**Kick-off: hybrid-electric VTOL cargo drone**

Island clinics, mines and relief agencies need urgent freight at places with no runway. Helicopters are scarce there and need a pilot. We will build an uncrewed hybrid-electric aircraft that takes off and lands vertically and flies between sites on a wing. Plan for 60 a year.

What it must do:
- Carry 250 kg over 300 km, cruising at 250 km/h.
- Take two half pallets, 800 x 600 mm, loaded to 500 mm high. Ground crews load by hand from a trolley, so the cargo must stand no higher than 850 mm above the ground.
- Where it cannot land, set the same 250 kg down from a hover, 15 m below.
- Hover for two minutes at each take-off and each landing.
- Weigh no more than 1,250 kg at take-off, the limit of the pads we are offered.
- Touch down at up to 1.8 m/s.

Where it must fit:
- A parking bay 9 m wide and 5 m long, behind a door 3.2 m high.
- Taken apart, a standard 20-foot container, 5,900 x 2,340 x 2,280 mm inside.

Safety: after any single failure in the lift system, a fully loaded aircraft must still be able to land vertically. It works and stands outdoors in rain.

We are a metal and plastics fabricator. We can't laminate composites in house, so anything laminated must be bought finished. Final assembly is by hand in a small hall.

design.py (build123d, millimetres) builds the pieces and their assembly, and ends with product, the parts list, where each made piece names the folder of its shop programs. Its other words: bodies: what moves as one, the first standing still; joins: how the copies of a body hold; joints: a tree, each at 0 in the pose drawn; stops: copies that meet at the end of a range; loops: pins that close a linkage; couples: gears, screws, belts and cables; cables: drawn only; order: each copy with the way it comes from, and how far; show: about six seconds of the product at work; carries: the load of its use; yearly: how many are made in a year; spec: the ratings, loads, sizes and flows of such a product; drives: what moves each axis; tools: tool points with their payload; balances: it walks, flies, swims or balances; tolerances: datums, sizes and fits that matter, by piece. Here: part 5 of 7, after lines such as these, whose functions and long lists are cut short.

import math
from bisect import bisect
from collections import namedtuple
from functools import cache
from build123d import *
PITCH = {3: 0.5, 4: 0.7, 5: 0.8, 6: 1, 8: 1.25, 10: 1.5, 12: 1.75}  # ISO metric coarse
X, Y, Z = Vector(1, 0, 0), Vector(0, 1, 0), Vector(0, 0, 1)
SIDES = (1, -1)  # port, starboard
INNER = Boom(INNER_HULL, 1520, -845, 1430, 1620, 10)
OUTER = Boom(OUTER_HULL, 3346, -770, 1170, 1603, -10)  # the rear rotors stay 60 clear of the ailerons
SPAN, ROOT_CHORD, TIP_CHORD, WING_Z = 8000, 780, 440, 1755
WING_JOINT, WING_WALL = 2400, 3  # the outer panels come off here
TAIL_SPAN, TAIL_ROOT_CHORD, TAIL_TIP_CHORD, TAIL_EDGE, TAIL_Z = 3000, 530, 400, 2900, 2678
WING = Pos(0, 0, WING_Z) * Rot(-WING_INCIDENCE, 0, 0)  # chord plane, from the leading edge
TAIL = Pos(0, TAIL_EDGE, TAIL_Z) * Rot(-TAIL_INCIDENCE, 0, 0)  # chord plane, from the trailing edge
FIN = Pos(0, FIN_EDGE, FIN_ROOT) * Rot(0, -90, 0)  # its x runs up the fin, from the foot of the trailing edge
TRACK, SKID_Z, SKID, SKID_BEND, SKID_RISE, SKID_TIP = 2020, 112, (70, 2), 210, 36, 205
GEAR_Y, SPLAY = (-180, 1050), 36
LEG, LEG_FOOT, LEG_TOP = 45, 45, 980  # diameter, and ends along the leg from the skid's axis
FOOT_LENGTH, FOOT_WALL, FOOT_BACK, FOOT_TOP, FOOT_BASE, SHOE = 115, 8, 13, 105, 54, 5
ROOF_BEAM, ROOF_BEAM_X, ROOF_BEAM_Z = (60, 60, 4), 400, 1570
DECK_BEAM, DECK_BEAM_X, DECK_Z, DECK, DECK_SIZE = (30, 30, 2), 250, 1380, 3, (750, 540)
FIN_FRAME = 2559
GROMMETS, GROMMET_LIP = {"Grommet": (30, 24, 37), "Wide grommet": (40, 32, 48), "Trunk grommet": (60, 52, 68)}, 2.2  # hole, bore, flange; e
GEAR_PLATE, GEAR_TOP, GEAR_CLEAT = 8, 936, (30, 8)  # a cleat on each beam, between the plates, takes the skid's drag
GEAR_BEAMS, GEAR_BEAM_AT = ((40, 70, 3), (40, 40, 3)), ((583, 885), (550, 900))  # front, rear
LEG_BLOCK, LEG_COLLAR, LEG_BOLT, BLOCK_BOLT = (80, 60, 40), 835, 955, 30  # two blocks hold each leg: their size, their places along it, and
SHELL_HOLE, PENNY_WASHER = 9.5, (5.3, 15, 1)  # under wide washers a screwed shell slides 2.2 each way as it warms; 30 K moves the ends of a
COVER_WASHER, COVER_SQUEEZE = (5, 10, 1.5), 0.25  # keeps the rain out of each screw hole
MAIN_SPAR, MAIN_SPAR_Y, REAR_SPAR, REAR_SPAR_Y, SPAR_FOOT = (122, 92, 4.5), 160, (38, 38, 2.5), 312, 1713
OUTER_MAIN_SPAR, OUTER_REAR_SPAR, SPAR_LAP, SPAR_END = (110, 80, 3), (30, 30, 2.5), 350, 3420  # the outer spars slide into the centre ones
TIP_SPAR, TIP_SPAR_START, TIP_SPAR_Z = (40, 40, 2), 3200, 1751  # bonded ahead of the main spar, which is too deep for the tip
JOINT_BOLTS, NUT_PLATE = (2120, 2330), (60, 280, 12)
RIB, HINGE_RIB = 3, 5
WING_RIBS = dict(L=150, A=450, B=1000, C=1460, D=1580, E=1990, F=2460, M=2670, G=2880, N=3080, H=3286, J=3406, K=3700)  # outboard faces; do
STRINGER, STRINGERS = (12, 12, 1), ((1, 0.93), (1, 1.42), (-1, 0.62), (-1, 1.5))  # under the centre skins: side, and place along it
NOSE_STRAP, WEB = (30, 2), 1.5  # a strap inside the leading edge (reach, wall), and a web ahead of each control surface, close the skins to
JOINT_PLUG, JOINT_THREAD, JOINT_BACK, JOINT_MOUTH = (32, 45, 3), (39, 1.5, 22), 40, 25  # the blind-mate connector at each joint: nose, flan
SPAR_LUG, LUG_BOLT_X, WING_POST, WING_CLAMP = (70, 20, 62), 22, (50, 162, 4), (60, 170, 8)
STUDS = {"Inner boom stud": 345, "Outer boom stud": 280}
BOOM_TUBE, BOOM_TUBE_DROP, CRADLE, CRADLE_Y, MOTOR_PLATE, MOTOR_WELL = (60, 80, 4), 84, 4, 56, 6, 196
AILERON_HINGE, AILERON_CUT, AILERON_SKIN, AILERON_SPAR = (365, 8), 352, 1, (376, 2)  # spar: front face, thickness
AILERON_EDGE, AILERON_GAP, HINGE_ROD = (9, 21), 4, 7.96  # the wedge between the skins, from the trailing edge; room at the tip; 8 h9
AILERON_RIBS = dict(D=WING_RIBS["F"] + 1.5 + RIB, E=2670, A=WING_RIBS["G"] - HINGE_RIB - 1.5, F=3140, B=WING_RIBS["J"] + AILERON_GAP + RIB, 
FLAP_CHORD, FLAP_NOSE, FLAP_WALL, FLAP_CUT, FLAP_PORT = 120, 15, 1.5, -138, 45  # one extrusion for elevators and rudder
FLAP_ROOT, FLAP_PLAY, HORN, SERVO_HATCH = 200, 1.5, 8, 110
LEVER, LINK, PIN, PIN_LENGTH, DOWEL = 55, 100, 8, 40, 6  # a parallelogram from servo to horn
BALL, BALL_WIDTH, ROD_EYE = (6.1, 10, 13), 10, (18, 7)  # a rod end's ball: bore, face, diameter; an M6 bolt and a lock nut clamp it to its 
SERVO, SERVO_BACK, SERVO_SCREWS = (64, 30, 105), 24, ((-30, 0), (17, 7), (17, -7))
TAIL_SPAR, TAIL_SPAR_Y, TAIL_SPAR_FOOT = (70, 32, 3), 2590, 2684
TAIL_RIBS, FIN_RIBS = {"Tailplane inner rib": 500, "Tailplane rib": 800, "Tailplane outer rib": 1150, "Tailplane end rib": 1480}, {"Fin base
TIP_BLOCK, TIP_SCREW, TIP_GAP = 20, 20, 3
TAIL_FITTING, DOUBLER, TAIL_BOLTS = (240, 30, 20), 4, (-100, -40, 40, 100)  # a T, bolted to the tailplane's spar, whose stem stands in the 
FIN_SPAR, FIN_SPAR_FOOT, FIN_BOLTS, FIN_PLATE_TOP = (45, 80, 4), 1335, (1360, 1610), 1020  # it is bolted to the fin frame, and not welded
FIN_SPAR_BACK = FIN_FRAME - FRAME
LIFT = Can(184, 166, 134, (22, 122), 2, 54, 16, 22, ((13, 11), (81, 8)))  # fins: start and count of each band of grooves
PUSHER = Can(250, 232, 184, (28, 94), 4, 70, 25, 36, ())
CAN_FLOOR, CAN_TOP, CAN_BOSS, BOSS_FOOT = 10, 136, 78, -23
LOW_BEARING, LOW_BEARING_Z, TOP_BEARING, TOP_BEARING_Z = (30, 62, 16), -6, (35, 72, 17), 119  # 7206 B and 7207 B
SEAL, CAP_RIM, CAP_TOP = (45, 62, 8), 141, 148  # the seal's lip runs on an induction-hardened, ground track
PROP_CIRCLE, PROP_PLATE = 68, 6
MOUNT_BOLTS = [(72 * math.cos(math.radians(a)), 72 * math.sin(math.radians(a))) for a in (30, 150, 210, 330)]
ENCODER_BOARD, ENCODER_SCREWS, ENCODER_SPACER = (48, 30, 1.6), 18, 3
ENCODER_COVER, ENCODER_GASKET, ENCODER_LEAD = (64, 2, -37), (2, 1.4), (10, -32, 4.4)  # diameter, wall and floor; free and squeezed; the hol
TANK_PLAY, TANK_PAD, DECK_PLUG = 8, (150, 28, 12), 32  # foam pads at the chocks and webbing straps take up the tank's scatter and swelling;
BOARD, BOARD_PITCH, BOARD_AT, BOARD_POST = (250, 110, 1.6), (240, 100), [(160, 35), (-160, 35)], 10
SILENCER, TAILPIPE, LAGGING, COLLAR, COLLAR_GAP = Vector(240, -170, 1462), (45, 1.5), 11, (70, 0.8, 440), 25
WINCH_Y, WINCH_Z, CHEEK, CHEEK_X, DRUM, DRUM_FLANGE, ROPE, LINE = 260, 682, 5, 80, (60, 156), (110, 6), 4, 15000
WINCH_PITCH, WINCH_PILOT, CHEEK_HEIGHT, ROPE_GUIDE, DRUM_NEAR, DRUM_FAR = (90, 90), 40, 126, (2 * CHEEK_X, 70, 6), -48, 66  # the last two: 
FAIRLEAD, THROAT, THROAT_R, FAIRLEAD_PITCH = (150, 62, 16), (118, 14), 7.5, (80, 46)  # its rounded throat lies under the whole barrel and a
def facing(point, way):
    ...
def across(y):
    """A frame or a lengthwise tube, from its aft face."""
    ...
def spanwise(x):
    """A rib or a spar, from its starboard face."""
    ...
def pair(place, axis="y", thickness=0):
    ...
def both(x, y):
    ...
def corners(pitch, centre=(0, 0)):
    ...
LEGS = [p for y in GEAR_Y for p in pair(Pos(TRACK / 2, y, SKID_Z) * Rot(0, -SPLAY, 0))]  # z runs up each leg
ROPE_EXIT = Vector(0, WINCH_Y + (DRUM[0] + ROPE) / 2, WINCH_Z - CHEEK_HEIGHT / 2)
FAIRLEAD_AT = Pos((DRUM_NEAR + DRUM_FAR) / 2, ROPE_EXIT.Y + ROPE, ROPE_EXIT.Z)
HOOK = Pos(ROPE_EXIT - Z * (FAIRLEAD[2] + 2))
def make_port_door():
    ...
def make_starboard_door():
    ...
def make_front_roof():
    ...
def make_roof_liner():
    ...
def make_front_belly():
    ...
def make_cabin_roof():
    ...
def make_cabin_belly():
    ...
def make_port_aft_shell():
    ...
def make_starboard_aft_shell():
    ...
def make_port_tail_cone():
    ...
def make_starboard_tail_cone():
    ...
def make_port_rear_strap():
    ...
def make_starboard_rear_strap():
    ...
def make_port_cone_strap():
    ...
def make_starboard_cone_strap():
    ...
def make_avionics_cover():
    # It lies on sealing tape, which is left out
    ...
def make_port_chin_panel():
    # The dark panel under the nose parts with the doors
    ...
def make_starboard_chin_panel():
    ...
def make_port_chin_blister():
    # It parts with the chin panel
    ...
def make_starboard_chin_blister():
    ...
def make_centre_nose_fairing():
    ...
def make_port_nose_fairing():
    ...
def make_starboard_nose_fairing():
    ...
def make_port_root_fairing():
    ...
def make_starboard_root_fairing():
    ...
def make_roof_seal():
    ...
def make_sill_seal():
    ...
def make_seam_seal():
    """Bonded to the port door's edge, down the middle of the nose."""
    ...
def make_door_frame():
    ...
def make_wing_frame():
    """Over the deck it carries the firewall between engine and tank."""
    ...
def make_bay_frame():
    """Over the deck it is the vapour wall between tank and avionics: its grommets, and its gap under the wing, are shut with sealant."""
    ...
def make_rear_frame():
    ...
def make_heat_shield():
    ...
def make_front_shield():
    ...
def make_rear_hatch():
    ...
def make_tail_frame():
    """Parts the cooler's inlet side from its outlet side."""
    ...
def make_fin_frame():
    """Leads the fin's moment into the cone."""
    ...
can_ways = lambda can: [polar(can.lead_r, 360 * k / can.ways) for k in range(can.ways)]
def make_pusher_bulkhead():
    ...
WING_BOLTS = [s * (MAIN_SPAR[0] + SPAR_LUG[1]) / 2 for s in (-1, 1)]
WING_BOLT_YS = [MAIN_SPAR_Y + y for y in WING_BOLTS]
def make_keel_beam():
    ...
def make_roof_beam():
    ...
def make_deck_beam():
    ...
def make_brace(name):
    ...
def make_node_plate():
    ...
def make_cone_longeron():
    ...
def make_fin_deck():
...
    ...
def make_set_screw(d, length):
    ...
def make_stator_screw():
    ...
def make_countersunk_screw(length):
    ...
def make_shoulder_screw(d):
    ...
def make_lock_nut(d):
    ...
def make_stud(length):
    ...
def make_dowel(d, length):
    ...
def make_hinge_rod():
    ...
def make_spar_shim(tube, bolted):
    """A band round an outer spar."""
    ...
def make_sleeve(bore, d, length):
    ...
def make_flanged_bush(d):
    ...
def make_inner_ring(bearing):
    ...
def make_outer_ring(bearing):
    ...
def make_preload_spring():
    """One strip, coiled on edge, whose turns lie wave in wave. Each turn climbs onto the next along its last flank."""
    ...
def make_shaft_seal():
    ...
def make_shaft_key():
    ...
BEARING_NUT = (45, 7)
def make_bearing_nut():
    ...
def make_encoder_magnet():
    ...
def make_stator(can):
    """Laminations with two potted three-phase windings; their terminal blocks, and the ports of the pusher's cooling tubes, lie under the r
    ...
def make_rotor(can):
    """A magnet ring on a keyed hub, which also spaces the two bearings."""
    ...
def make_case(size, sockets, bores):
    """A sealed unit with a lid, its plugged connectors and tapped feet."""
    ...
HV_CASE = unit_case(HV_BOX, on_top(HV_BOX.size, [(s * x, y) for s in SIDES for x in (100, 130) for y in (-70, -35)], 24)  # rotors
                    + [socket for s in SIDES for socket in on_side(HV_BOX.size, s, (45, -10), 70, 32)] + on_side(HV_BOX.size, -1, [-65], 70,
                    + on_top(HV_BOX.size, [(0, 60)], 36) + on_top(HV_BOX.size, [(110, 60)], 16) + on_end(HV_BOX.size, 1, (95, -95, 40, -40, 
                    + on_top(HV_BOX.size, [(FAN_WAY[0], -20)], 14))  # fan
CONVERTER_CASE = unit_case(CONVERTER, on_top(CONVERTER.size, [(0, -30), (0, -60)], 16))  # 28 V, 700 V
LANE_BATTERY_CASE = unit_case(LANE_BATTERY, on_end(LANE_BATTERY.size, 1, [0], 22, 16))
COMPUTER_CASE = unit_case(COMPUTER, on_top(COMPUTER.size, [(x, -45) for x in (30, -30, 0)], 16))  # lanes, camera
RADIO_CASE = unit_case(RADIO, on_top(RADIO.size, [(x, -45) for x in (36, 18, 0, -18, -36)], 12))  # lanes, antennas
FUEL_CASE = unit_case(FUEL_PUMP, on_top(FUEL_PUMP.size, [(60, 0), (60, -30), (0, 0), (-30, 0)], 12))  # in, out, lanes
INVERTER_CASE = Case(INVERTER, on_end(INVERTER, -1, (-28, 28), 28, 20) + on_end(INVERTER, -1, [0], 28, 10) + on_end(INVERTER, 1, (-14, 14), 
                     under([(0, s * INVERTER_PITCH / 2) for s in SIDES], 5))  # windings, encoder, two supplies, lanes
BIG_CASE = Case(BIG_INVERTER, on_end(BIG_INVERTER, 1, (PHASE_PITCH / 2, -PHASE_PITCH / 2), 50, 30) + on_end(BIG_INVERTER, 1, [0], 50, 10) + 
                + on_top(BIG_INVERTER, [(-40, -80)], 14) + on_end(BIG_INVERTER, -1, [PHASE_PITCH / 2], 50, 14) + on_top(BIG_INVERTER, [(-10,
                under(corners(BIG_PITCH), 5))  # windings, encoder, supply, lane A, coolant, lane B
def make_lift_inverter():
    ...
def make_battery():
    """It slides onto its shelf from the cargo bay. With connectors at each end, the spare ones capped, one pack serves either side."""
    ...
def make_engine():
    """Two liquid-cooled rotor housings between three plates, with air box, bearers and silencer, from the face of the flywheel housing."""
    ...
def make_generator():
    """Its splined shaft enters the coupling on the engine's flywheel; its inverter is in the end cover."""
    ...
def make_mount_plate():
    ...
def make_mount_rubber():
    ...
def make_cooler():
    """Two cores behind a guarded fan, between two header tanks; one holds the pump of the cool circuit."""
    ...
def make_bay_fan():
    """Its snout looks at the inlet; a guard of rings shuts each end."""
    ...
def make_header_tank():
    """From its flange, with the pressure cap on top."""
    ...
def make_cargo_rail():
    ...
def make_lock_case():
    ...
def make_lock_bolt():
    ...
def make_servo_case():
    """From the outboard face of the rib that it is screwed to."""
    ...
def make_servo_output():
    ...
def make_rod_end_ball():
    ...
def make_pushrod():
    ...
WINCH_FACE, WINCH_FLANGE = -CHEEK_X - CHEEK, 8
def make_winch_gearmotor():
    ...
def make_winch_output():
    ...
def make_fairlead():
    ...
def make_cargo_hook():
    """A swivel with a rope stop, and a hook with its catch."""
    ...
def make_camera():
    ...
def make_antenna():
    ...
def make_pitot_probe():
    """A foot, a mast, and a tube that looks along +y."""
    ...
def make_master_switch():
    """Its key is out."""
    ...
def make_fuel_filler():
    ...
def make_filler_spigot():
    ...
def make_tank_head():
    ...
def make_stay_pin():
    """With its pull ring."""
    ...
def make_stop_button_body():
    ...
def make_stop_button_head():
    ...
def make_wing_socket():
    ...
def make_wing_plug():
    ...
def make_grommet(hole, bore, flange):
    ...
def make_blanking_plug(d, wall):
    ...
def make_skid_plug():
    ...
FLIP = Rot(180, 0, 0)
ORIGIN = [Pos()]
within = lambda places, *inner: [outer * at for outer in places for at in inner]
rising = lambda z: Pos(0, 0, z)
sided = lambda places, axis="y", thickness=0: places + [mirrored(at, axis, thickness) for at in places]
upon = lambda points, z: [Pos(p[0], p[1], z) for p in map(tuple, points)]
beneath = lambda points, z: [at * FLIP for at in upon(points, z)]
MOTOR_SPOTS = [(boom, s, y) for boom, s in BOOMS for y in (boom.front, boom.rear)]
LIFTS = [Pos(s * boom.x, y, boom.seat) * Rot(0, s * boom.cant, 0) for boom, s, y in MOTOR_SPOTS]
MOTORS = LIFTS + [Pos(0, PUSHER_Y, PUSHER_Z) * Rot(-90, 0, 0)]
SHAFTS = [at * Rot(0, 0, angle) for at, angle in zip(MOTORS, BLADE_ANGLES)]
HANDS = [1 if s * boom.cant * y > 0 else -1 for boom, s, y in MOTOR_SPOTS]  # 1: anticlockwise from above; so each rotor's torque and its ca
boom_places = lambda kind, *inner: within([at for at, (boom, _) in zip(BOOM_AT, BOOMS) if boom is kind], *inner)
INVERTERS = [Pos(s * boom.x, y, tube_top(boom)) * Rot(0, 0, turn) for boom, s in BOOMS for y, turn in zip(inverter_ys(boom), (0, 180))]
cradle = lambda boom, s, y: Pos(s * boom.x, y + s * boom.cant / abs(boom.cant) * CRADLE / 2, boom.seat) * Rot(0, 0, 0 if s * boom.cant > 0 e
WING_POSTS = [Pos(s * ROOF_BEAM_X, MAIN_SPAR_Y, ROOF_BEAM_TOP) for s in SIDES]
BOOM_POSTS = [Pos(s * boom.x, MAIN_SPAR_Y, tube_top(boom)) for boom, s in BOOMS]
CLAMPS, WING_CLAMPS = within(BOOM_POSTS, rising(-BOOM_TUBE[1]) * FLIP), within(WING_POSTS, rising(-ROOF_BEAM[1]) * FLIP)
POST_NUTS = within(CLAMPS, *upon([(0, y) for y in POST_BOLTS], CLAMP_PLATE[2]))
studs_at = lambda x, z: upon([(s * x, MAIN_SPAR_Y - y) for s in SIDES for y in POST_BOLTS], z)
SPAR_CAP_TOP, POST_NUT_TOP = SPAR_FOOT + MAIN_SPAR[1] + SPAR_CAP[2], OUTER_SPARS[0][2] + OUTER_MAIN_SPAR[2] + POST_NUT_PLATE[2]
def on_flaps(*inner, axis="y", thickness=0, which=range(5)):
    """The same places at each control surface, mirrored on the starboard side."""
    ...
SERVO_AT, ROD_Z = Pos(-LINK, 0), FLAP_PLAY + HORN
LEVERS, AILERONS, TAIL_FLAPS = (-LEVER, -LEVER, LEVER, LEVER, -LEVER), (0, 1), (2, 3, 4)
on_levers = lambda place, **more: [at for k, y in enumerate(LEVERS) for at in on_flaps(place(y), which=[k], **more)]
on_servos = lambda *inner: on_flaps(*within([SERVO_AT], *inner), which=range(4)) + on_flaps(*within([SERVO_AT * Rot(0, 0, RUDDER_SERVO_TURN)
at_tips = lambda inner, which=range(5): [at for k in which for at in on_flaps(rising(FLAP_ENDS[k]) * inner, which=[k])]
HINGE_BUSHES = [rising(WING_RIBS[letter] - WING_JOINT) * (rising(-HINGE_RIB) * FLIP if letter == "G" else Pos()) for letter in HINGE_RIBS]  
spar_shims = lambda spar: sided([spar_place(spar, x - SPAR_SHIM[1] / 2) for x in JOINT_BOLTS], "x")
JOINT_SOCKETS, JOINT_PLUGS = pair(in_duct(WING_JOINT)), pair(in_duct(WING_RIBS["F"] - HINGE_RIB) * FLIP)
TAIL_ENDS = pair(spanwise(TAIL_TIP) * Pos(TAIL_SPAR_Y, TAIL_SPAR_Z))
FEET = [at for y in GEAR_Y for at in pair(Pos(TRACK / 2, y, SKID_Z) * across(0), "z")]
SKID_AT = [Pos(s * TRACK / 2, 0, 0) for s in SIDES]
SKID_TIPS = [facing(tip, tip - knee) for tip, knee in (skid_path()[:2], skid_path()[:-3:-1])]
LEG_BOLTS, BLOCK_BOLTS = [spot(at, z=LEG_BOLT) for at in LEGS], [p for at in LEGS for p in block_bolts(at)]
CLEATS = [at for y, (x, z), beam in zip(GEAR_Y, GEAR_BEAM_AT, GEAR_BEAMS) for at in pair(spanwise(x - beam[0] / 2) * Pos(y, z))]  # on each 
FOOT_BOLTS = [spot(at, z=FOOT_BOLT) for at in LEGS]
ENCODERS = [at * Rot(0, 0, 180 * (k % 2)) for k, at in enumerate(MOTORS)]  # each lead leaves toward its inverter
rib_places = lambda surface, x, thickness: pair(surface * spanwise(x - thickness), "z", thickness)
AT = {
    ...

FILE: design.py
    **{f"{name} gear beam": within([across(bay[1])], *upon(both(*at), 0)) for name, bay, at in zip(("Front", "Rear"), GEAR_BAYS, GEAR_BEAM_AT)},
    "Gear cleat": within(CLEATS, rising(-GEAR_CLEAT[1])), "Cleat bolt": [at * rising(GEAR_BEAMS[k // 2][0]) for k, at in enumerate(CLEATS)],
    "Block bolt": [facing(p - Y * GEAR_GRIP, -Y) for p in BLOCK_BOLTS], "Block nut": [facing(p + Y * GEAR_GRIP, Y) for p in BLOCK_BOLTS],
    "Leg socket": within(LEGS, rising(LEG_BOLT - LEG_BLOCK[2] / 2)), "Leg collar": within(LEGS, rising(LEG_COLLAR - LEG_BLOCK[2] / 2)), "Leg": within(LEGS, rising(LEG_FOOT)),
    "Front strut": within(LEGS[:2], rising(FOOT_TOP)), "Port rear strut": [LEGS[2] * rising(FOOT_TOP)], "Starboard rear strut": [LEGS[3] * rising(FOOT_TOP)],
    "Foot": FEET, "Skid": SKID_AT, "Skid plug": within(SKID_AT, *SKID_TIPS),
    "Wear shoe": [Pos(s * TRACK / 2, y) for y in GEAR_Y for s in SIDES], "Shoe screw": [Pos(s * TRACK / 2, y + b.at.Y) * FLIP for y in GEAR_Y for s in SIDES for b in SHOE_BORES],
    "Leg bolt": [facing(p - Y * GEAR_GRIP, -Y) for p in LEG_BOLTS], "Leg nut": [facing(p + Y * GEAR_GRIP, Y) for p in LEG_BOLTS],
    "Foot bolt": [facing(p - Y * FOOT_LENGTH / 2, -Y) for p in FOOT_BOLTS], "Foot nut": [facing(p + Y * FOOT_LENGTH / 2, Y) for p in FOOT_BOLTS],
    "Skid bolt": within(FEET, facing(X * SKID[0] / 2, X)), "Skid nut": within(FEET, facing(-X * (SKID[0] / 2 + FOOT_BACK), -X)),
    # Winch
    "Winch motor cheek": [WINCH * rising(WINCH_FACE)], "Winch bearing cheek": [WINCH * rising(CHEEK_X)], "Winch drum": [WINCH], "Winch gearmotor": [WINCH], "Winch output": [WINCH],
    "Winch screw": within([WINCH], *beneath(corners(WINCH_PITCH), WINCH_FACE - WINCH_FLANGE)), "Winch nut": within([WINCH], *upon(corners(WINCH_PITCH), -CHEEK_X)),
    "Drum pin": [WINCH * facing((0, -PIN_LENGTH / 2, WINCH_PIN_Z), Y)], "Drum bush": [WINCH * rising(CHEEK_X) * FLIP], "Drum pivot": [WINCH * rising(DRUM_END)], "Cargo hook": [HOOK],
    "Rope guide": [Pos(ROPE_EXIT + Y * ROPE)], "Fairlead": [FAIRLEAD_AT], "Fairlead screw": within([FAIRLEAD_AT], *beneath(FAIRLEAD_SCREWS, -FAIRLEAD[2])),
    # Wing
    "Centre main spar": CENTRE_SPAR_AT[:1], "Centre rear spar": CENTRE_SPAR_AT[1:], "Outer main spar": pair(OUTER_SPAR_AT[0], "x"), "Outer rear spar": pair(OUTER_SPAR_AT[1], "x"),
    "Joiner nut plate": upon(both(sum(JOINT_BOLTS) / 2, MAIN_SPAR_Y), OUTER_SPARS[0][2] + OUTER_MAIN_SPAR[2]),
    "Joiner bolt": beneath([(s * x, MAIN_SPAR_Y) for s in SIDES for x in JOINT_BOLTS], SPAR_FOOT),

    "Main spar shim": spar_shims(OUTER_SPARS[0]), "Rear spar shim": spar_shims(OUTER_SPARS[1]), "Tip spar": pair(spanwise(TIP_SPAR_START) * Pos(TIP_SPAR_Y, TIP_SPAR_Z), "x"),
    "Stringer": sided([WING * stringer_place(*line) for line in STRINGERS]), "Wing web": pair(WING * across(web_back(AILERON_CUT)), "z", WEB),
    "Centre nose strap": [WING], "Port nose strap": [WING], "Starboard nose strap": [WING],
    **{f"Wing rib {letter}": rib_places(WING, x, rib_thickness(letter)) for letter, x in WING_RIBS.items()},
    "Wing joint rib": rib_places(WING, WING_JOINT, HINGE_RIB), "Wing tip rib": rib_places(WING, SPAN / 2, HINGE_RIB),
    "Centre upper skin": [WING], "Centre lower skin": [WING], "Port upper skin": [WING], "Port lower skin": [WING], "Starboard upper skin": [WING], "Starboard lower skin": [WING],
    "Wing post": WING_POSTS, "Inner boom post": BOOM_POSTS[:2], "Outer boom post": BOOM_POSTS[2:], "Clamp plate": CLAMPS,
    "Spar cap": upon([(x, MAIN_SPAR_Y) for x in CENTRE_POSTS], SPAR_FOOT + MAIN_SPAR[1]), "Post nut plate": upon(both(OUTER.x, MAIN_SPAR_Y), OUTER_SPARS[0][2] + OUTER_MAIN_SPAR[2]),
    "Wing clamp plate": WING_CLAMPS, "Wing bolt": within(WING_CLAMPS, *upon([(0, y) for y in WING_BOLTS], WING_CLAMP[2])),
    **{f"{end} spar lug": upon(both(ROOF_BEAM_X, y), SPAR_FOOT) for end, y in zip(("Front", "Rear"), WING_BOLT_YS)}, "Lug bolt": [facing(p - Y * SPAR_LUG[1], -Y) for p in LUG_BOLTS],
    "Inner boom stud": studs_at(INNER.x, SPAR_CAP_TOP), "Outer boom stud": studs_at(OUTER.x, POST_NUT_TOP), "Post nut": POST_NUTS,
    "Wing socket": JOINT_SOCKETS, "Socket nut": within(JOINT_SOCKETS, rising(-HINGE_RIB) * FLIP), "Wing plug": JOINT_PLUGS, "Plug nut": within(JOINT_PLUGS, rising(-HINGE_RIB) * FLIP),
    "Servo hatch": within([WING], *WING_HATCHES) + within([TAIL], *TAIL_HATCHES) + within([FIN], *FIN_HATCHES),
    # Control surfaces: port and starboard aileron, port and starboard elevator, rudder
    "Aileron spar": pair(WING * across(sum(AILERON_SPAR)), "z", AILERON_SPAR[1]), "Aileron edge": pair(WING * EDGE_AT),
    "Aileron horn": on_flaps(rising(FLAP_PLAY), axis="z", thickness=HORN, which=AILERONS), "Hinge bush": on_flaps(*HINGE_BUSHES, which=AILERONS),
    "Hinge rod": on_flaps(rising(FLAP_PLAY), which=AILERONS), "Horn set screw": on_flaps(facing((0, HINGE_ROD / 2 + 10, FLAP_PLAY + HORN / 2), Y), which=AILERONS),
    **{f"Aileron rib {letter}": on_flaps(rising(x - WING_JOINT - RIB), axis="z", thickness=RIB, which=AILERONS) for letter, x in AILERON_RIBS.items()},
    "Aileron upper skin": pair(WING * aileron_plane(1).location, "z", AILERON_SKIN), "Aileron lower skin": pair(WING * aileron_plane(-1).location, "z", AILERON_SKIN),
    "Elevator": on_flaps(rising(FLAP_START), which=(2, 3)), "Rudder": on_flaps(rising(FLAP_START), which=[4]),
    "Tail horn": on_flaps(rising(FLAP_START) * FLIP, axis="z", thickness=HORN, which=(2, 3)) + on_flaps(rising(FLAP_PLAY), which=[4]),
    "Horn dowel": on_flaps(Pos(FLAP_PORT, 0, FLAP_PLAY), which=TAIL_FLAPS),
    "Root pin": on_flaps(rising(FLAP_PLAY + PIN_DEPTH - PIN_LENGTH), which=TAIL_FLAPS), "Tip pin": at_tips(rising(-PIN_DEPTH), TAIL_FLAPS),
    "Root bush": on_flaps(Pos(), which=TAIL_FLAPS), "Tip bush": at_tips(rising(FLAP_PLAY) * FLIP),
    "Servo case": on_servos(Pos()), "Servo output": on_servos(Pos()), "Servo screw": on_servos(*upon(SERVO_SCREWS, 0)),
    "Servo arm": on_levers(lambda y: SERVO_AT * rising(FLAP_PLAY) * Rot(0, 0, 180 if y > 0 else 0), axis="z", thickness=HORN),
    "Arm washer": on_flaps(SERVO_AT * rising(ROD_Z)), "Arm screw": on_flaps(SERVO_AT * rising(ROD_Z + 1)),
    "Pushrod": on_levers(lambda y: Pos(-LINK, y, ROD_Z)),
    **{f"{end} {part}": on_levers(lambda y: Pos(x, y) * at) for end, x in (("Arm", -LINK), ("Horn", 0))
       for part, at in (("ball", rising(ROD_Z)), ("pivot", rising(ROD_Z + BALL_WIDTH)), ("nut", rising(FLAP_PLAY) * FLIP))},
    # Tail
    "Tailplane spar": [TAIL_SPAR_AT], "Tailplane root rib": rib_places(TAIL, FLAP_ROOT, HINGE_RIB), **{name: rib_places(TAIL, x, RIB) for name, x in TAIL_RIBS.items()},
    "Tailplane tip rib": rib_places(TAIL, TAIL_SPAN / 2, HINGE_RIB), "Tailplane stub": [ELEVATOR * rising(-FLAP_ROOT - STUB_LENGTH)],
    "Tip block": within(TAIL_ENDS, rising(-TIP_BLOCK)), "Tip screw": within(TAIL_ENDS, *upon(both(TIP_SCREW, 0), HINGE_RIB)),
    "Tailplane upper skin": [TAIL], "Tailplane lower skin": [TAIL], "Tailplane web": pair(TAIL * across(web_back(FLAP_CUT)), "z", WEB),
    "Tail fitting": [FITTING_AT], "Tail doubler": [FITTING_AT * rising(-DOUBLER)], "Tail bolt": within([FITTING_AT], *beneath([(x, 0) for x in TAIL_BOLTS], -DOUBLER - TAIL_SPAR[2])),
    "Stem screw": [facing(b.at, X * s) for s in SIDES for b in stem_holes(s * FIN_SPAR[0] / 2, 0, 0)],
    "Front fin spar": [FIN_SPAR_AT], "Fin bolt": [facing((0, FIN_SPAR_BACK - FIN_SPAR[2], z), -Y) for z in FIN_BOLTS], "Fin nut": [facing((0, FIN_FRAME, z), Y) for z in FIN_BOLTS],
    "Fin root rib": [FIN * spanwise(FLAP_ROOT - HINGE_RIB)], **{name: [FIN * spanwise(x - RIB)] for name, x in FIN_RIBS.items()},
    "Fin top plate": [FIN * spanwise(FIN_PLATE_TOP - HINGE_RIB)], "Fin web": [FIN * across(web_back(FLAP_CUT))],
    "Fin stub": [RUDDER * rising(-FLAP_ROOT)], "Fin cap": ORIGIN, "Port fin skin": [FIN], "Starboard fin skin": [FIN],
    # Booms: port and starboard inner, port and starboard outer; on each the front motor, then the rear one
    **{f"{name} {part}": boom_places(boom, *inner) for name, boom in (("Inner", INNER), ("Outer", OUTER)) for part, inner in (
        ("boom tube", [boom_tube_place(boom)]), ("boom top", ORIGIN), ("boom bottom", ORIGIN), ("pylon", ORIGIN), ("boom former", [across(y) for y in former_ys(boom)]))},
    "Motor cradle": [cradle(boom, s, y + end * CRADLE_Y) for boom, s, y in MOTOR_SPOTS for end in (-1, 1)], "Motor plate": within(LIFTS, rising(-MOTOR_PLATE)),
    "Lift inverter": INVERTERS, "Inverter screw": within(INVERTERS, *beneath([b.at for b in INVERTER_CASE.bores], -BOOM_TUBE[2])),
    # Drive units; the ninth is the pusher
    "Lift motor can": LIFTS, "Lift motor cap": LIFTS, "Lift stator": LIFTS, "Lift rotor": SHAFTS[:8],
    "Pusher motor can": MOTORS[8:], "Pusher motor cap": MOTORS[8:], "Pusher stator": MOTORS[8:], "Pusher rotor": SHAFTS[8:],
    "Motor shaft": SHAFTS, "Shaft key": within(SHAFTS, KEY_SEAT.location), "Bearing nut": within(SHAFTS, rising(LOW_BEARING_Z - BEARING_NUT[1])),
    "Lower inner ring": within(MOTORS, rising(LOW_BEARING_Z)), "Lower outer ring": within(MOTORS, rising(LOW_BEARING_Z)),
    "Upper inner ring": within(MOTORS, rising(TOP_BEARING_Z)), "Upper outer ring": within(MOTORS, rising(TOP_BEARING_Z)),
    "Lower liner": within(MOTORS, rising(PRELOAD_Z)), "Upper liner": within(MOTORS, rising(CAN_TOP) * FLIP), "Lead seal": within(LIFTS, *beneath(can_ways(LIFT), CAN_FLOOR)),
    "Preload spring": within(MOTORS, rising(PRELOAD_Z)), "Shaft seal": within(MOTORS, rising(CAP_TOP - SEAL[2])), "Magnet holder": SHAFTS, "Encoder magnet": within(MOTORS, rising(BOSS_FOOT)),
    "Stator screw": within(LIFTS, *stator_screws(LIFT)) + within(MOTORS[8:], *stator_screws(PUSHER)),
    "Motor cap screw": within(LIFTS, *upon(cap_screws(LIFT), CAP_RIM)) + within(MOTORS[8:], *upon(cap_screws(PUSHER), CAP_RIM)),
    "Motor screw": within(MOTORS, *beneath(MOUNT_BOLTS, -MOTOR_PLATE)),
    "Encoder board": within(ENCODERS, rising(ENCODER_Z) * Rot(0, 0, 90)), "Encoder spacer": within(MOTORS, *beneath(ENCODER_FIXINGS, BOSS_FOOT)),
    "Encoder cover": ENCODERS, "Encoder gasket": within(MOTORS, rising(BOSS_FOOT) * FLIP), "Encoder screw": within(MOTORS, *beneath(ENCODER_FIXINGS, ENCODER_COVER[2])),
    "Left-hand propeller": [at * rising(HUB_Z) for at, hand in zip(SHAFTS, HANDS) if hand > 0], "Right-hand propeller": [at * rising(HUB_Z) for at, hand in zip(SHAFTS, HANDS) if hand < 0],
    "Pusher propeller": [SHAFTS[8] * rising(HUB_Z) * FLIP], "Propeller plate": within(SHAFTS, rising(HUB_TOP)), "Propeller bolt": within(SHAFTS, *upon(PROP_BOLTS, HUB_TOP + PROP_PLATE)),
    "Spinner": [SHAFTS[8] * rising(HUB_TOP + PROP_PLATE)], "Spinner sleeve": [SHAFTS[8] * rising(HUB_TOP + PROP_PLATE)],
    "Spinner washer": [SHAFTS[8] * rising(HUB_TOP + PROP_PLATE + SPINNER_FLOOR)], "Spinner screw": [SHAFTS[8] * rising(HUB_TOP + PROP_PLATE + SPINNER_FLOOR + SPINNER_WASHER[2])],
}
CAP_SCREWS = {  # ISO 4762: thread, length. Each that has no lock nut goes in with thread-locking compound
    "Battery screw": (6, 16), "Strap screw": (5, 16), "Distribution box screw": (6, 12), "Avionics screw": (4, 10), "Fuel pump screw": (5, 10), "Board screw": (3, 16),
    "Generator screw": (8, 20), "Mount screw": (8, 10), "Engine screw": (8, 16), "Tailpipe screw": (6, 12), "Cooler screw": (5, 12), "Pusher inverter screw": (5, 12),
    "Shield screw": (4, 6), "Hatch screw": (4, 6), "Lock screw": (5, 12), "Leg bolt": (8, 90), "Foot bolt": (8, 130), "Skid bolt": (8, 100), "Winch screw": (6, 25), "Joiner bolt": (10, 20),
    "Servo screw": (4, 10), "Arm screw": (5, 10), "Tail bolt": (8, 25), "Fin bolt": (10, 25), "Fairlead screw": (5, 25),
    "Inverter screw": (5, 12), "Motor cap screw": (5, 16), "Motor screw": (8, 16), "Encoder screw": (3, 20), "Propeller bolt": (8, 30), "Spinner screw": (6, 16),
    "Block bolt": (8, 90), "Cleat bolt": (8, 50), "Wing bolt": (10, 200), "Lug bolt": (8, 160), "Arm pivot": (6, 30), "Horn pivot": (6, 30), "Fan screw": (5, 10), "Header tank screw": (5, 8),
}
NUTS = {"Strap nut": 5, "Leg nut": 8, "Foot nut": 8, "Skid nut": 8, "Winch nut": 6, "Fin nut": 10, "Post nut": 10, "Block nut": 8, "Arm nut": 6, "Horn nut": 6}
BUTTON_SCREWS = {"Roof screw": (5, 10), "Cover screw": (5, 16), "Boom cover screw": (5, 10), "Stem screw": (8, 16), "Tip screw": (8, 20)}  # ISO 7380


def placed(name, piece):
    return [at * piece for at in AT[name]]


if __name__ == "__main__":
    assembly = Compound(children=[
        *placed("Port door", make_port_door()),  # Port door
        *placed("Starboard door", make_starboard_door()),  # Starboard door
        *placed("Front roof", make_front_roof()),  # Front roof
        *placed("Front belly", make_front_belly()),  # Front belly
        *placed("Cabin roof", make_cabin_roof()),  # Cabin roof
        *placed("Cabin belly", make_cabin_belly()),  # Cabin belly
        *placed("Port aft shell", make_port_aft_shell()),  # Port aft shell
        *placed("Starboard aft shell", make_starboard_aft_shell()),  # Starboard aft shell
        *placed("Port tail cone", make_port_tail_cone()),  # Port tail cone
        *placed("Starboard tail cone", make_starboard_tail_cone()),  # Starboard tail cone
        *placed("Port root fairing", make_port_root_fairing()),  # Port root fairing
        *placed("Starboard root fairing", make_starboard_root_fairing()),  # Starboard root fairing
        *placed("Centre nose fairing", make_centre_nose_fairing()),  # Centre nose fairing
        *placed("Port nose fairing", make_port_nose_fairing()),  # Port nose fairing
        *placed("Starboard nose fairing", make_starboard_nose_fairing()),  # Starboard nose fairing
        *placed("Port rear strap", make_port_rear_strap()),  # Port rear strap
        *placed("Starboard rear strap", make_starboard_rear_strap()),  # Starboard rear strap
        *placed("Port cone strap", make_port_cone_strap()),  # Port cone strap
        *placed("Starboard cone strap", make_starboard_cone_strap()),  # Starboard cone strap
        *placed("Avionics cover", make_avionics_cover()),  # Avionics cover
        *placed("Cover washer", make_sleeve(*COVER_WASHER)),  # Cover washer
        *placed("Cover screw", make_button_screw(*BUTTON_SCREWS["Cover screw"])),  # Cover screw
        *placed("Port chin panel", make_port_chin_panel()),  # Port chin panel
        *placed("Starboard chin panel", make_starboard_chin_panel()),  # Starboard chin panel
        *placed("Port chin blister", make_port_chin_blister()),  # Port chin blister
        *placed("Starboard chin blister", make_starboard_chin_blister()),  # Starboard chin blister
        *placed("Roof seal", make_roof_seal()),  # Roof seal
        *placed("Sill seal", make_sill_seal()),  # Sill seal
        *placed("Seam seal", make_seam_seal()),  # Seam seal
        *placed("Door frame", make_door_frame()),  # Door frame
        *placed("Wing frame", make_wing_frame()),  # Wing frame
        *placed("Bay frame", make_bay_frame()),  # Bay frame
        *placed("Rear frame", make_rear_frame()),  # Rear frame
        *placed("Tail frame", make_tail_frame()),  # Tail frame
        *placed("Fin frame", make_fin_frame()),  # Fin frame
        *placed("Pusher bulkhead", make_pusher_bulkhead()),  # Pusher bulkhead
        *placed("Grommet", make_grommet(*GROMMETS["Grommet"])),  # Grommet
        *placed("Wide grommet", make_grommet(*GROMMETS["Wide grommet"])),  # Wide grommet
        *placed("Trunk grommet", make_grommet(*GROMMETS["Trunk grommet"])),  # Trunk grommet
        *placed("Heat shield", make_heat_shield()),  # Heat shield
        *placed("Front shield", make_front_shield()),  # Front shield
        *placed("Roof liner", make_roof_liner()),  # Roof liner
        *placed("Deck seal", make_deck_seal()),  # Deck seal
        *placed("Bay fan", make_bay_fan()),  # Bay fan
        *placed("Fan screw", make_cap_screw(*CAP_SCREWS["Fan screw"])),  # Fan screw
        *placed("Header tank", make_header_tank()),  # Header tank
        *placed("Header tank screw", make_cap_screw(*CAP_SCREWS["Header tank screw"])),  # Header tank screw
        *placed("Shield screw", make_cap_screw(*CAP_SCREWS["Shield screw"])),  # Shield screw
        *placed("Rear hatch", make_rear_hatch()),  # Rear hatch
        *placed("Hatch screw", make_cap_screw(*CAP_SCREWS["Hatch screw"])),  # Hatch screw
        *placed("Keel beam", make_keel_beam()),  # Keel beam
        *placed("Roof beam", make_roof_beam()),  # Roof beam
        *placed("Deck beam", make_deck_beam()),  # Deck beam
        *placed("Node plate", make_node_plate()),  # Node plate
        *placed("Upper longeron", make_brace("Upper longeron")),  # Upper longeron
        *placed("Lower longeron", make_brace("Lower longeron")),  # Lower longeron
        *placed("Side brace", make_brace("Side brace")),  # Side brace
        *placed("Cone brace", make_brace("Cone brace")),  # Cone brace
        *placed("Cone longeron", make_cone_longeron()),  # Cone longeron
        *placed("Fin deck", make_fin_deck()),  # Fin deck
        *placed("Cone web", make_cone_web()),  # Cone web
        *placed("Roof washer", make_sleeve(*PENNY_WASHER)),  # Roof washer
        *placed("Boom washer", make_sleeve(*PENNY_WASHER)),  # Boom washer
        *placed("Roof screw", make_button_screw(*BUTTON_SCREWS["Roof screw"])),  # Roof screw
        *placed("Boom cover screw", make_button_screw(*BUTTON_SCREWS["Boom cover screw"])),  # Boom cover screw
        *placed("Screw pad", make_screw_pad()),  # Screw pad
        *placed("Cargo floor", make_cargo_floor()),  # Cargo floor
        *placed("Cargo rail", make_cargo_rail()),  # Cargo rail
        *placed("Rail screw", make_countersunk_screw(12)),  # Rail screw
        *placed("Engine deck", make_engine_deck()),  # Engine deck
        *placed("Tank deck", make_tank_deck()),  # Tank deck
        *placed("Avionics deck", make_avionics_deck()),  # Avionics deck
        *placed("Battery shelf", make_battery_shelf()),  # Battery shelf
        *placed("Battery", make_battery()),  # Battery
        *placed("Battery screw", make_cap_screw(*CAP_SCREWS["Battery screw"])),  # Battery screw
        *placed("Fuel tank", make_fuel_tank()),  # Fuel tank
        *placed("Tank chock", make_tank_chock()),  # Tank chock
        *placed("Tank pad", make_tank_pad()),  # Tank pad
        *placed("Deck plug", make_blanking_plug(DECK_PLUG, DECK)),  # Deck plug
        *placed("Tank strap", make_tank_strap()),  # Tank strap
        *placed("Filler spigot", make_filler_spigot()),  # Filler spigot
        *placed("Tank head", make_tank_head()),  # Tank head
        *placed("Strap screw", make_cap_screw(*CAP_SCREWS["Strap screw"])),  # Strap screw
        *placed("Strap nut", make_lock_nut(NUTS["Strap nut"])),  # Strap nut
        *placed("Distribution box", make_case(*HV_CASE)),  # Distribution box
        *placed("Converter", make_case(*CONVERTER_CASE)),  # Converter
        *placed("Lane battery", make_case(*LANE_BATTERY_CASE)),  # Lane battery
        *placed("Flight computer", make_case(*COMPUTER_CASE)),  # Flight computer
        *placed("Radio", make_case(*RADIO_CASE)),  # Radio
        *placed("Fuel pump", make_case(*FUEL_CASE)),  # Fuel pump
        *placed("Distribution box screw", make_cap_screw(*CAP_SCREWS["Distribution box screw"])),  # Distribution box screw
        *placed("Avionics screw", make_cap_screw(*CAP_SCREWS["Avionics screw"])),  # Avionics screw
        *placed("Fuel pump screw", make_cap_screw(*CAP_SCREWS["Fuel pump screw"])),  # Fuel pump screw
        *placed("Safety board", make_safety_board()),  # Safety board
        *placed("Board spacer", make_sleeve(3.2, 6, BOARD_POST)),  # Board spacer
        *placed("Board screw", make_cap_screw(*CAP_SCREWS["Board screw"])),  # Board screw
        *placed("Antenna", make_antenna()),  # Antenna
        *placed("Camera", make_camera()),  # Camera
        *placed("Altimeter", make_camera()),  # Altimeter
        *placed("Pitot probe", make_pitot_probe()),  # Pitot probe
        *placed("Master switch", make_master_switch()),  # Master switch
        *placed("Fuel filler", make_fuel_filler()),  # Fuel filler
        *placed("Stop button body", make_stop_button_body()),  # Stop button body
        *placed("Stop button head", make_stop_button_head()),  # Stop button head
        *placed("Stop button nut", make_sleeve(22, 29, 6)),  # Stop button nut
        *placed("Engine", make_engine()),  # Engine
        *placed("Generator", make_generator()),  # Generator
        *placed("Generator screw", make_cap_screw(*CAP_SCREWS["Generator screw"])),  # Generator screw
        *placed("Mount plate", make_mount_plate()),  # Mount plate
        *placed("Mount rubber", make_mount_rubber()),  # Mount rubber
        *placed("Mount screw", make_cap_screw(*CAP_SCREWS["Mount screw"])),  # Mount screw
        *placed("Engine screw", make_cap_screw(*CAP_SCREWS["Engine screw"])),  # Engine screw
        *placed("Tailpipe flange", make_tailpipe_flange()),  # Tailpipe flange
        *placed("Tailpipe", make_tailpipe()),  # Tailpipe
        *placed("Exhaust lagging", make_sleeve(TAILPIPE[0], TAILPIPE[0] + 2 * LAGGING, COLLAR[2])),  # Exhaust lagging
        *placed("Tailpipe screw", make_cap_screw(*CAP_SCREWS["Tailpipe screw"])),  # Tailpipe screw
        *placed("Exhaust collar", make_exhaust_collar()),  # Exhaust collar
        *placed("Cooler", make_cooler()),  # Cooler
        *placed("Cooler screw", make_cap_screw(*CAP_SCREWS["Cooler screw"])),  # Cooler screw
        *placed("Pusher inverter", make_case(*BIG_CASE)),  # Pusher inverter
        *placed("Pusher inverter screw", make_cap_screw(*CAP_SCREWS["Pusher inverter screw"])),  # Pusher inverter screw
        *placed("Door rim", make_door_rim()),  # Door rim
        *placed("Hinge plate", make_hinge_plate()),  # Hinge plate
        *placed("Gooseneck", make_gooseneck()),  # Gooseneck
        *placed("Door bush", make_flanged_bush(PIN)),  # Door bush
        *placed("Door pivot", make_shoulder_screw(8)),  # Door pivot
        *placed("Stop pin", make_dowel(PIN, 20)),  # Stop pin
        *placed("Lower door rib", make_lower_door_rib()),  # Lower door rib
        *placed("Upper door rib", make_upper_door_rib()),  # Upper door rib
        *placed("Lock rib", make_lock_rib()),  # Lock rib
        *placed("Stay pin", make_stay_pin()),  # Stay pin
        *placed("Lock tongue", make_lock_tongue()),  # Lock tongue
        *placed("Lock case", make_lock_case()),  # Lock case

        *placed("Lock bolt", make_lock_bolt()),  # Lock bolt
        *placed("Lock screw", make_cap_screw(*CAP_SCREWS["Lock screw"])),  # Lock screw
        *placed("Front gear plate", make_front_gear_plate()),  # Front gear plate
        *placed("Rear gear plate", make_rear_gear_plate()),  # Rear gear plate
        *placed("Leg socket", make_leg_socket()),  # Leg socket
        *placed("Leg collar", make_leg_collar()),  # Leg collar
        *placed("Block bolt", make_cap_screw(*CAP_SCREWS["Block bolt"])),  # Block bolt
        *placed("Block nut", make_lock_nut(NUTS["Block nut"])),  # Block nut
        *placed("Front gear beam", make_front_gear_beam()),  # Front gear beam
        *placed("Rear gear beam", make_rear_gear_beam()),  # Rear gear beam
        *placed("Gear cleat", make_gear_cleat()),  # Gear cleat
        *placed("Cleat bolt", make_cap_screw(*CAP_SCREWS["Cleat bolt"])),  # Cleat bolt
        *placed("Leg", make_leg()),  # Leg
        *placed("Front strut", make_front_strut()),  # Front strut
        *placed("Port rear strut", make_port_rear_strut()),  # Port rear strut
        *placed("Starboard rear strut", make_starboard_rear_strut()),  # Starboard rear strut
        *placed("Foot", make_foot()),  # Foot
        *placed("Skid", make_skid()),  # Skid
        *placed("Skid plug", make_skid_plug()),  # Skid plug
        *placed("Wear shoe", make_wear_shoe()),  # Wear shoe
        *placed("Shoe screw", make_countersunk_screw(16)),  # Shoe screw
        *placed("Leg bolt", make_cap_screw(*CAP_SCREWS["Leg bolt"])),  # Leg bolt
        *placed("Leg nut", make_lock_nut(NUTS["Leg nut"])),  # Leg nut
        *placed("Foot bolt", make_cap_screw(*CAP_SCREWS["Foot bolt"])),  # Foot bolt
        *placed("Foot nut", make_lock_nut(NUTS["Foot nut"])),  # Foot nut
        *placed("Skid bolt", make_cap_screw(*CAP_SCREWS["Skid bolt"])),  # Skid bolt
        *placed("Skid nut", make_lock_nut(NUTS["Skid nut"])),  # Skid nut
        *placed("Winch motor cheek", make_winch_motor_cheek()),  # Winch motor cheek
        *placed("Winch bearing cheek", make_winch_bearing_cheek()),  # Winch bearing cheek
        *placed("Winch drum", make_winch_drum()),  # Winch drum
        *placed("Winch gearmotor", make_winch_gearmotor()),  # Winch gearmotor
        *placed("Winch output", make_winch_output()),  # Winch output
        *placed("Winch screw", make_cap_screw(*CAP_SCREWS["Winch screw"])),  # Winch screw
        *placed("Winch nut", make_lock_nut(NUTS["Winch nut"])),  # Winch nut
        *placed("Drum pin", make_dowel(PIN, PIN_LENGTH)),  # Drum pin
        *placed("Drum bush", make_flanged_bush(10)),  # Drum bush
        *placed("Drum pivot", make_shoulder_screw(10)),  # Drum pivot
        *placed("Cargo hook", make_cargo_hook()),  # Cargo hook
        *placed("Rope guide", make_rope_guide()),  # Rope guide
        *placed("Fairlead", make_fairlead()),  # Fairlead
        *placed("Fairlead screw", make_cap_screw(*CAP_SCREWS["Fairlead screw"])),  # Fairlead screw
        *placed("Centre main spar", make_centre_main_spar()),  # Centre main spar
        *placed("Centre rear spar", make_centre_rear_spar()),  # Centre rear spar
        *placed("Outer main spar", make_outer_main_spar()),  # Outer main spar
        *placed("Outer rear spar", make_outer_rear_spar()),  # Outer rear spar
        *placed("Joiner nut plate", make_joiner_nut_plate()),  # Joiner nut plate
        *placed("Joiner bolt", make_cap_screw(*CAP_SCREWS["Joiner bolt"])),  # Joiner bolt
        *placed("Main spar shim", make_spar_shim(OUTER_MAIN_SPAR, True)),  # Main spar shim
        *placed("Rear spar shim", make_spar_shim(OUTER_REAR_SPAR, False)),  # Rear spar shim
        *placed("Tip spar", make_tip_spar()),  # Tip spar
        *placed("Stringer", make_stringer()),  # Stringer
        *placed("Wing web", make_wing_web()),  # Wing web
        *placed("Centre nose strap", make_centre_nose_strap()),  # Centre nose strap
        *placed("Port nose strap", make_port_nose_strap()),  # Port nose strap
        *placed("Starboard nose strap", make_starboard_nose_strap()),  # Starboard nose strap
        *placed("Wing rib A", make_wing_rib("A")),  # Wing rib A
        *placed("Wing rib B", make_wing_rib("B")),  # Wing rib B
        *placed("Wing rib C", make_wing_rib("C")),  # Wing rib C
        *placed("Wing rib D", make_wing_rib("D")),  # Wing rib D
        *placed("Wing rib E", make_wing_rib("E")),  # Wing rib E
        *placed("Wing rib F", make_wing_rib("F")),  # Wing rib F
        *placed("Wing rib G", make_wing_rib("G")),  # Wing rib G
        *placed("Wing rib H", make_wing_rib("H")),  # Wing rib H
        *placed("Wing rib J", make_wing_rib("J")),  # Wing rib J
        *placed("Wing rib K", make_wing_rib("K")),  # Wing rib K
        *placed("Wing rib L", make_wing_rib("L")),  # Wing rib L
        *placed("Wing rib M", make_wing_rib("M")),  # Wing rib M
        *placed("Wing rib N", make_wing_rib("N")),  # Wing rib N
        *placed("Wing joint rib", make_wing_joint_rib()),  # Wing joint rib
        *placed("Wing tip rib", make_wing_tip_rib()),  # Wing tip rib
        *placed("Centre upper skin", make_centre_upper_skin()),  # Centre upper skin
        *placed("Centre lower skin", make_centre_lower_skin()),  # Centre lower skin
        *placed("Port upper skin", make_port_upper_skin()),  # Port upper skin
        *placed("Port lower skin", make_port_lower_skin()),  # Port lower skin
        *placed("Starboard upper skin", make_starboard_upper_skin()),  # Starboard upper skin
        *placed("Starboard lower skin", make_starboard_lower_skin()),  # Starboard lower skin
        *placed("Wing post", make_wing_post()),  # Wing post
        *placed("Inner boom post", make_inner_boom_post()),  # Inner boom post
        *placed("Outer boom post", make_outer_boom_post()),  # Outer boom post
        *placed("Clamp plate", make_clamp_plate()),  # Clamp plate
        *placed("Spar cap", make_spar_cap()),  # Spar cap
        *placed("Post nut plate", make_post_nut_plate()),  # Post nut plate
        *placed("Wing clamp plate", make_wing_clamp_plate()),  # Wing clamp plate
        *placed("Wing bolt", make_cap_screw(*CAP_SCREWS["Wing bolt"])),  # Wing bolt
        *placed("Front spar lug", make_front_spar_lug()),  # Front spar lug
        *placed("Rear spar lug", make_rear_spar_lug()),  # Rear spar lug
        *placed("Lug bolt", make_cap_screw(*CAP_SCREWS["Lug bolt"])),  # Lug bolt
        *placed("Inner boom stud", make_stud(STUDS["Inner boom stud"])),  # Inner boom stud
        *placed("Outer boom stud", make_stud(STUDS["Outer boom stud"])),  # Outer boom stud
        *placed("Post nut", make_lock_nut(NUTS["Post nut"])),  # Post nut
        *placed("Wing socket", make_wing_socket()),  # Wing socket
        *placed("Socket nut", make_sleeve(JOINT_THREAD[0], JOINT_PLUG[1], 6)),  # Socket nut
        *placed("Wing plug", make_wing_plug()),  # Wing plug
        *placed("Plug nut", make_sleeve(JOINT_THREAD[0], JOINT_PLUG[1], 6)),  # Plug nut
        *placed("Servo hatch", make_blanking_plug(SERVO_HATCH, WING_WALL)),  # Servo hatch
        *placed("Aileron spar", make_aileron_spar()),  # Aileron spar
        *placed("Aileron horn", make_aileron_horn()),  # Aileron horn
        *placed("Aileron edge", make_aileron_edge()),  # Aileron edge
        *placed("Hinge bush", make_flanged_bush(PIN)),  # Hinge bush
        *placed("Hinge rod", make_hinge_rod()),  # Hinge rod
        *placed("Horn set screw", make_set_screw(4, 10)),  # Horn set screw
        *placed("Aileron rib A", make_aileron_rib("A")),  # Aileron rib A
        *placed("Aileron rib B", make_aileron_rib("B")),  # Aileron rib B
        *placed("Aileron rib C", make_aileron_rib("C")),  # Aileron rib C
        *placed("Aileron rib D", make_aileron_rib("D")),  # Aileron rib D
        *placed("Aileron rib E", make_aileron_rib("E")),  # Aileron rib E
        *placed("Aileron rib F", make_aileron_rib("F")),  # Aileron rib F
        *placed("Aileron upper skin", make_aileron_upper_skin()),  # Aileron upper skin
        *placed("Aileron lower skin", make_aileron_lower_skin()),  # Aileron lower skin
        *placed("Elevator", make_elevator()),  # Elevator
        *placed("Rudder", make_rudder()),  # Rudder
        *placed("Tail horn", make_tail_horn()),  # Tail horn
        *placed("Horn dowel", make_dowel(DOWEL, 20)),  # Horn dowel
        *placed("Root pin", make_dowel(PIN, PIN_LENGTH)),  # Root pin
        *placed("Tip pin", make_dowel(PIN, PIN_LENGTH)),  # Tip pin
        *placed("Root bush", make_flanged_bush(PIN)),  # Root bush
        *placed("Tip bush", make_flanged_bush(PIN)),  # Tip bush
        *placed("Servo case", make_servo_case()),  # Servo case
        *placed("Servo output", make_servo_output()),  # Servo output
        *placed("Servo screw", make_cap_screw(*CAP_SCREWS["Servo screw"])),  # Servo screw
        *placed("Servo arm", make_servo_arm()),  # Servo arm
        *placed("Arm washer", make_sleeve(*PENNY_WASHER)),  # Arm washer
        *placed("Arm screw", make_cap_screw(*CAP_SCREWS["Arm screw"])),  # Arm screw
        *placed("Pushrod", make_pushrod()),  # Pushrod
        *placed("Arm ball", make_rod_end_ball()),  # Arm ball
        *placed("Horn ball", make_rod_end_ball()),  # Horn ball
        *placed("Arm nut", make_lock_nut(NUTS["Arm nut"])),  # Arm nut
        *placed("Horn nut", make_lock_nut(NUTS["Horn nut"])),  # Horn nut
        *placed("Arm pivot", make_cap_screw(*CAP_SCREWS["Arm pivot"])),  # Arm pivot
        *placed("Horn pivot", make_cap_screw(*CAP_SCREWS["Horn pivot"])),  # Horn pivot
        *placed("Tailplane spar", make_tailplane_spar()),  # Tailplane spar
        *placed("Tailplane root rib", make_tailplane_root_rib()),  # Tailplane root rib
        *placed("Tailplane inner rib", make_tailplane_rib("Tailplane inner rib")),  # Tailplane inner rib
        *placed("Tailplane rib", make_tailplane_rib("Tailplane rib")),  # Tailplane rib
        *placed("Tailplane outer rib", make_tailplane_rib("Tailplane outer rib")),  # Tailplane outer rib
        *placed("Tailplane end rib", make_tailplane_rib("Tailplane end rib")),  # Tailplane end rib
        *placed("Tip block", make_tip_block()),  # Tip block
        *placed("Tip screw", make_button_screw(*BUTTON_SCREWS["Tip screw"])),  # Tip screw
        *placed("Tailplane tip rib", make_tailplane_tip_rib()),  # Tailplane tip rib
        *placed("Tailplane stub", make_tailplane_stub()),  # Tailplane stub
        *placed("Tailplane upper skin", make_tailplane_upper_skin()),  # Tailplane upper skin
        *placed("Tailplane lower skin", make_tailplane_lower_skin()),  # Tailplane lower skin
        *placed("Tailplane web", make_tailplane_web()),  # Tailplane web
        *placed("Tail fitting", make_tail_fitting()),  # Tail fitting
        *placed("Tail doubler", make_tail_doubler()),  # Tail doubler
        *placed("Tail bolt", make_cap_screw(*CAP_SCREWS["Tail bolt"])),  # Tail bolt
        *placed("Stem screw", make_button_screw(*BUTTON_SCREWS["Stem screw"])),  # Stem screw
        *placed("Front fin spar", make_front_fin_spar()),  # Front fin spar
        *placed("Fin bolt", make_cap_screw(*CAP_SCREWS["Fin bolt"])),  # Fin bolt
        *placed("Fin nut", make_lock_nut(NUTS["Fin nut"])),  # Fin nut
        *placed("Fin root rib", make_fin_root_rib()),  # Fin root rib
        *placed("Fin base rib", make_fin_rib("Fin base rib")),  # Fin base rib
        *placed("Fin rib", make_fin_rib("Fin rib")),  # Fin rib
        *placed("Fin upper rib", make_fin_rib("Fin upper rib")),  # Fin upper rib
        *placed("Fin web", make_fin_web()),  # Fin web
        *placed("Fin top plate", make_fin_top_plate()),  # Fin top plate
        *placed("Fin stub", make_fin_stub()),  # Fin stub
        *placed("Fin cap", make_fin_cap()),  # Fin cap
        *placed("Port fin skin", make_port_fin_skin()),  # Port fin skin
        *placed("Starboard fin skin", make_starboard_fin_skin()),  # Starboard fin skin
        *placed("Inner boom tube", make_inner_boom_tube()),  # Inner boom tube
        *placed("Inner boom top", make_inner_boom_top()),  # Inner boom top
        *placed("Inner boom bottom", make_inner_boom_bottom()),  # Inner boom bottom
        *placed("Inner pylon", make_inner_pylon()),  # Inner pylon
        *placed("Inner boom former", make_inner_boom_former()),  # Inner boom former
        *placed("Outer boom tube", make_outer_boom_tube()),  # Outer boom tube
        *placed("Outer boom top", make_outer_boom_top()),  # Outer boom top
        *placed("Outer boom bottom", make_outer_boom_bottom()),  # Outer boom bottom
        *placed("Outer pylon", make_outer_pylon()),  # Outer pylon
        *placed("Outer boom former", make_outer_boom_former()),  # Outer boom former
        *placed("Motor cradle", make_motor_cradle()),  # Motor cradle
        *placed("Motor plate", make_motor_plate()),  # Motor plate
        *placed("Lift inverter", make_lift_inverter()),  # Lift inverter
        *placed("Inverter screw", make_cap_screw(*CAP_SCREWS["Inverter screw"])),  # Inverter screw
        *placed("Lift motor can", make_lift_motor_can()),  # Lift motor can
        *placed("Lift motor cap", make_lift_motor_cap()),  # Lift motor cap
        *placed("Lift stator", make_stator(LIFT)),  # Lift stator
        *placed("Lift rotor", make_rotor(LIFT)),  # Lift rotor
        *placed("Pusher motor can", make_pusher_motor_can()),  # Pusher motor can
        *placed("Pusher motor cap", make_pusher_motor_cap()),  # Pusher motor cap
        *placed("Pusher stator", make_stator(PUSHER)),  # Pusher stator
        *placed("Pusher rotor", make_rotor(PUSHER)),  # Pusher rotor
        *placed("Motor shaft", make_motor_shaft()),  # Motor shaft
        *placed("Shaft key", make_shaft_key()),  # Shaft key
        *placed("Bearing nut", make_bearing_nut()),  # Bearing nut
        *placed("Lower inner ring", make_inner_ring(LOW_BEARING)),  # Lower inner ring
        *placed("Lower outer ring", make_outer_ring(LOW_BEARING)),  # Lower outer ring
        *placed("Upper inner ring", make_inner_ring(TOP_BEARING)),  # Upper inner ring
        *placed("Upper outer ring", make_outer_ring(TOP_BEARING)),  # Upper outer ring
        *placed("Lower liner", make_lower_liner()),  # Lower liner
        *placed("Upper liner", make_upper_liner()),  # Upper liner
        *placed("Preload spring", make_preload_spring()),  # Preload spring
        *placed("Lead seal", make_sleeve(13, LIFT.lead_d + 0.7, CAN_FLOOR)),  # Lead seal
        *placed("Shaft seal", make_shaft_seal()),  # Shaft seal
        *placed("Magnet holder", make_magnet_holder()),  # Magnet holder
        *placed("Encoder magnet", make_encoder_magnet()),  # Encoder magnet
        *placed("Stator screw", make_stator_screw()),  # Stator screw
        *placed("Motor cap screw", make_cap_screw(*CAP_SCREWS["Motor cap screw"])),  # Motor cap screw
        *placed("Motor screw", make_cap_screw(*CAP_SCREWS["Motor screw"])),  # Motor screw
        *placed("Encoder board", make_encoder_board()),  # Encoder board
        *placed("Encoder cover", make_encoder_cover()),  # Encoder cover
        *placed("Encoder gasket", make_encoder_gasket()),  # Encoder gasket
        *placed("Encoder spacer", make_sleeve(3.2, 6, ENCODER_SPACER)),  # Encoder spacer
        *placed("Encoder screw", make_cap_screw(*CAP_SCREWS["Encoder screw"])),  # Encoder screw
        *placed("Left-hand propeller", make_left_hand_propeller()),  # Left-hand propeller
        *placed("Right-hand propeller", make_right_hand_propeller()),  # Right-hand propeller
        *placed("Pusher propeller", make_pusher_propeller()),  # Pusher propeller
        *placed("Propeller plate", make_propeller_plate()),  # Propeller plate
        *placed("Propeller bolt", make_cap_screw(*CAP_SCREWS["Propeller bolt"])),  # Propeller bolt
        *placed("Spinner", make_spinner()),  # Spinner
        *placed("Spinner sleeve", make_sleeve(SPINNER_WASHER[0], SPINNER_SLEEVE, SPINNER_FLOOR)),  # Spinner sleeve
        *placed("Spinner washer", make_sleeve(*SPINNER_WASHER)),  # Spinner washer
        *placed("Spinner screw", make_cap_screw(*CAP_SCREWS["Spinner screw"])),  # Spinner screw
    ])

# ======== The product

PLACE = {f"{name}-{k + 1}": at for name, places in AT.items() for k, at in enumerate(places)}
every = lambda *names: [f"{name}-{k + 1}" for name in names for k in range(len(AT[name]))]
numbers = lambda v: [round(c, 4) for c in v]


def share(k, of, *names):
    """The copies that belong to the k-th of several like units."""
    return [f"{name}-{k * count + i + 1}" for name in names for count in [len(AT[name]) // of] for i in range(count)]


def nth(k, *names):
    return [f"{name}-{k + 1}" for name in names]


def female(bores):
    return [{"male": False, "d": b.d, "pitch": PITCH[b.d], "from": numbers(b.at), "to": numbers(b.at + b.along * b.tap)} for b in bores if b.tap]


def unit(name, material, finish, grams, bores=()):
    return {"bought": name, "material": material, "finish": finish, "grams": grams, **({"threads": female(bores)} if bores else {})}


def shoulder_screw(d, grams):
    thread, length, _, neck = SHOULDER[d][:4]
    return {**unit(f"shoulder screw {d} x {SHOULDER_LENGTH}, M{thread}, ISO 7379, 12.9", "alloy steel 12.9", "blackened steel", grams),
            "threads": [{"male": True, "d": thread, "pitch": PITCH[thread], "from": [0, 0, -neck], "to": [0, 0, -length]}]}


ALLOY, STRONG, EXTRUDED = "aluminium 6061-T6", "aluminium 7075-T6", "aluminium 6063-T6"
GREY, BLACK, ANODISED = "#b4bcba paint", "black paint", "#18181a anodised aluminium"
PORT_STARBOARD = ("Port", "Starboard")
pairs = lambda *parts: [f"{side} {part}" for part in parts for side in PORT_STARBOARD]
booms = lambda *parts: [f"{kind} {part}" for part in parts for kind in ("Inner", "Outer")]
WING_RIB_NAMES, AILERON_RIB_NAMES = [f"Wing rib {letter}" for letter in WING_RIBS], [f"Aileron rib {letter}" for letter in AILERON_RIBS]
RING_FRAMES, POSTS = ["Door frame", "Wing frame", "Bay frame", "Rear frame"], ["Wing post", "Inner boom post", "Outer boom post"]
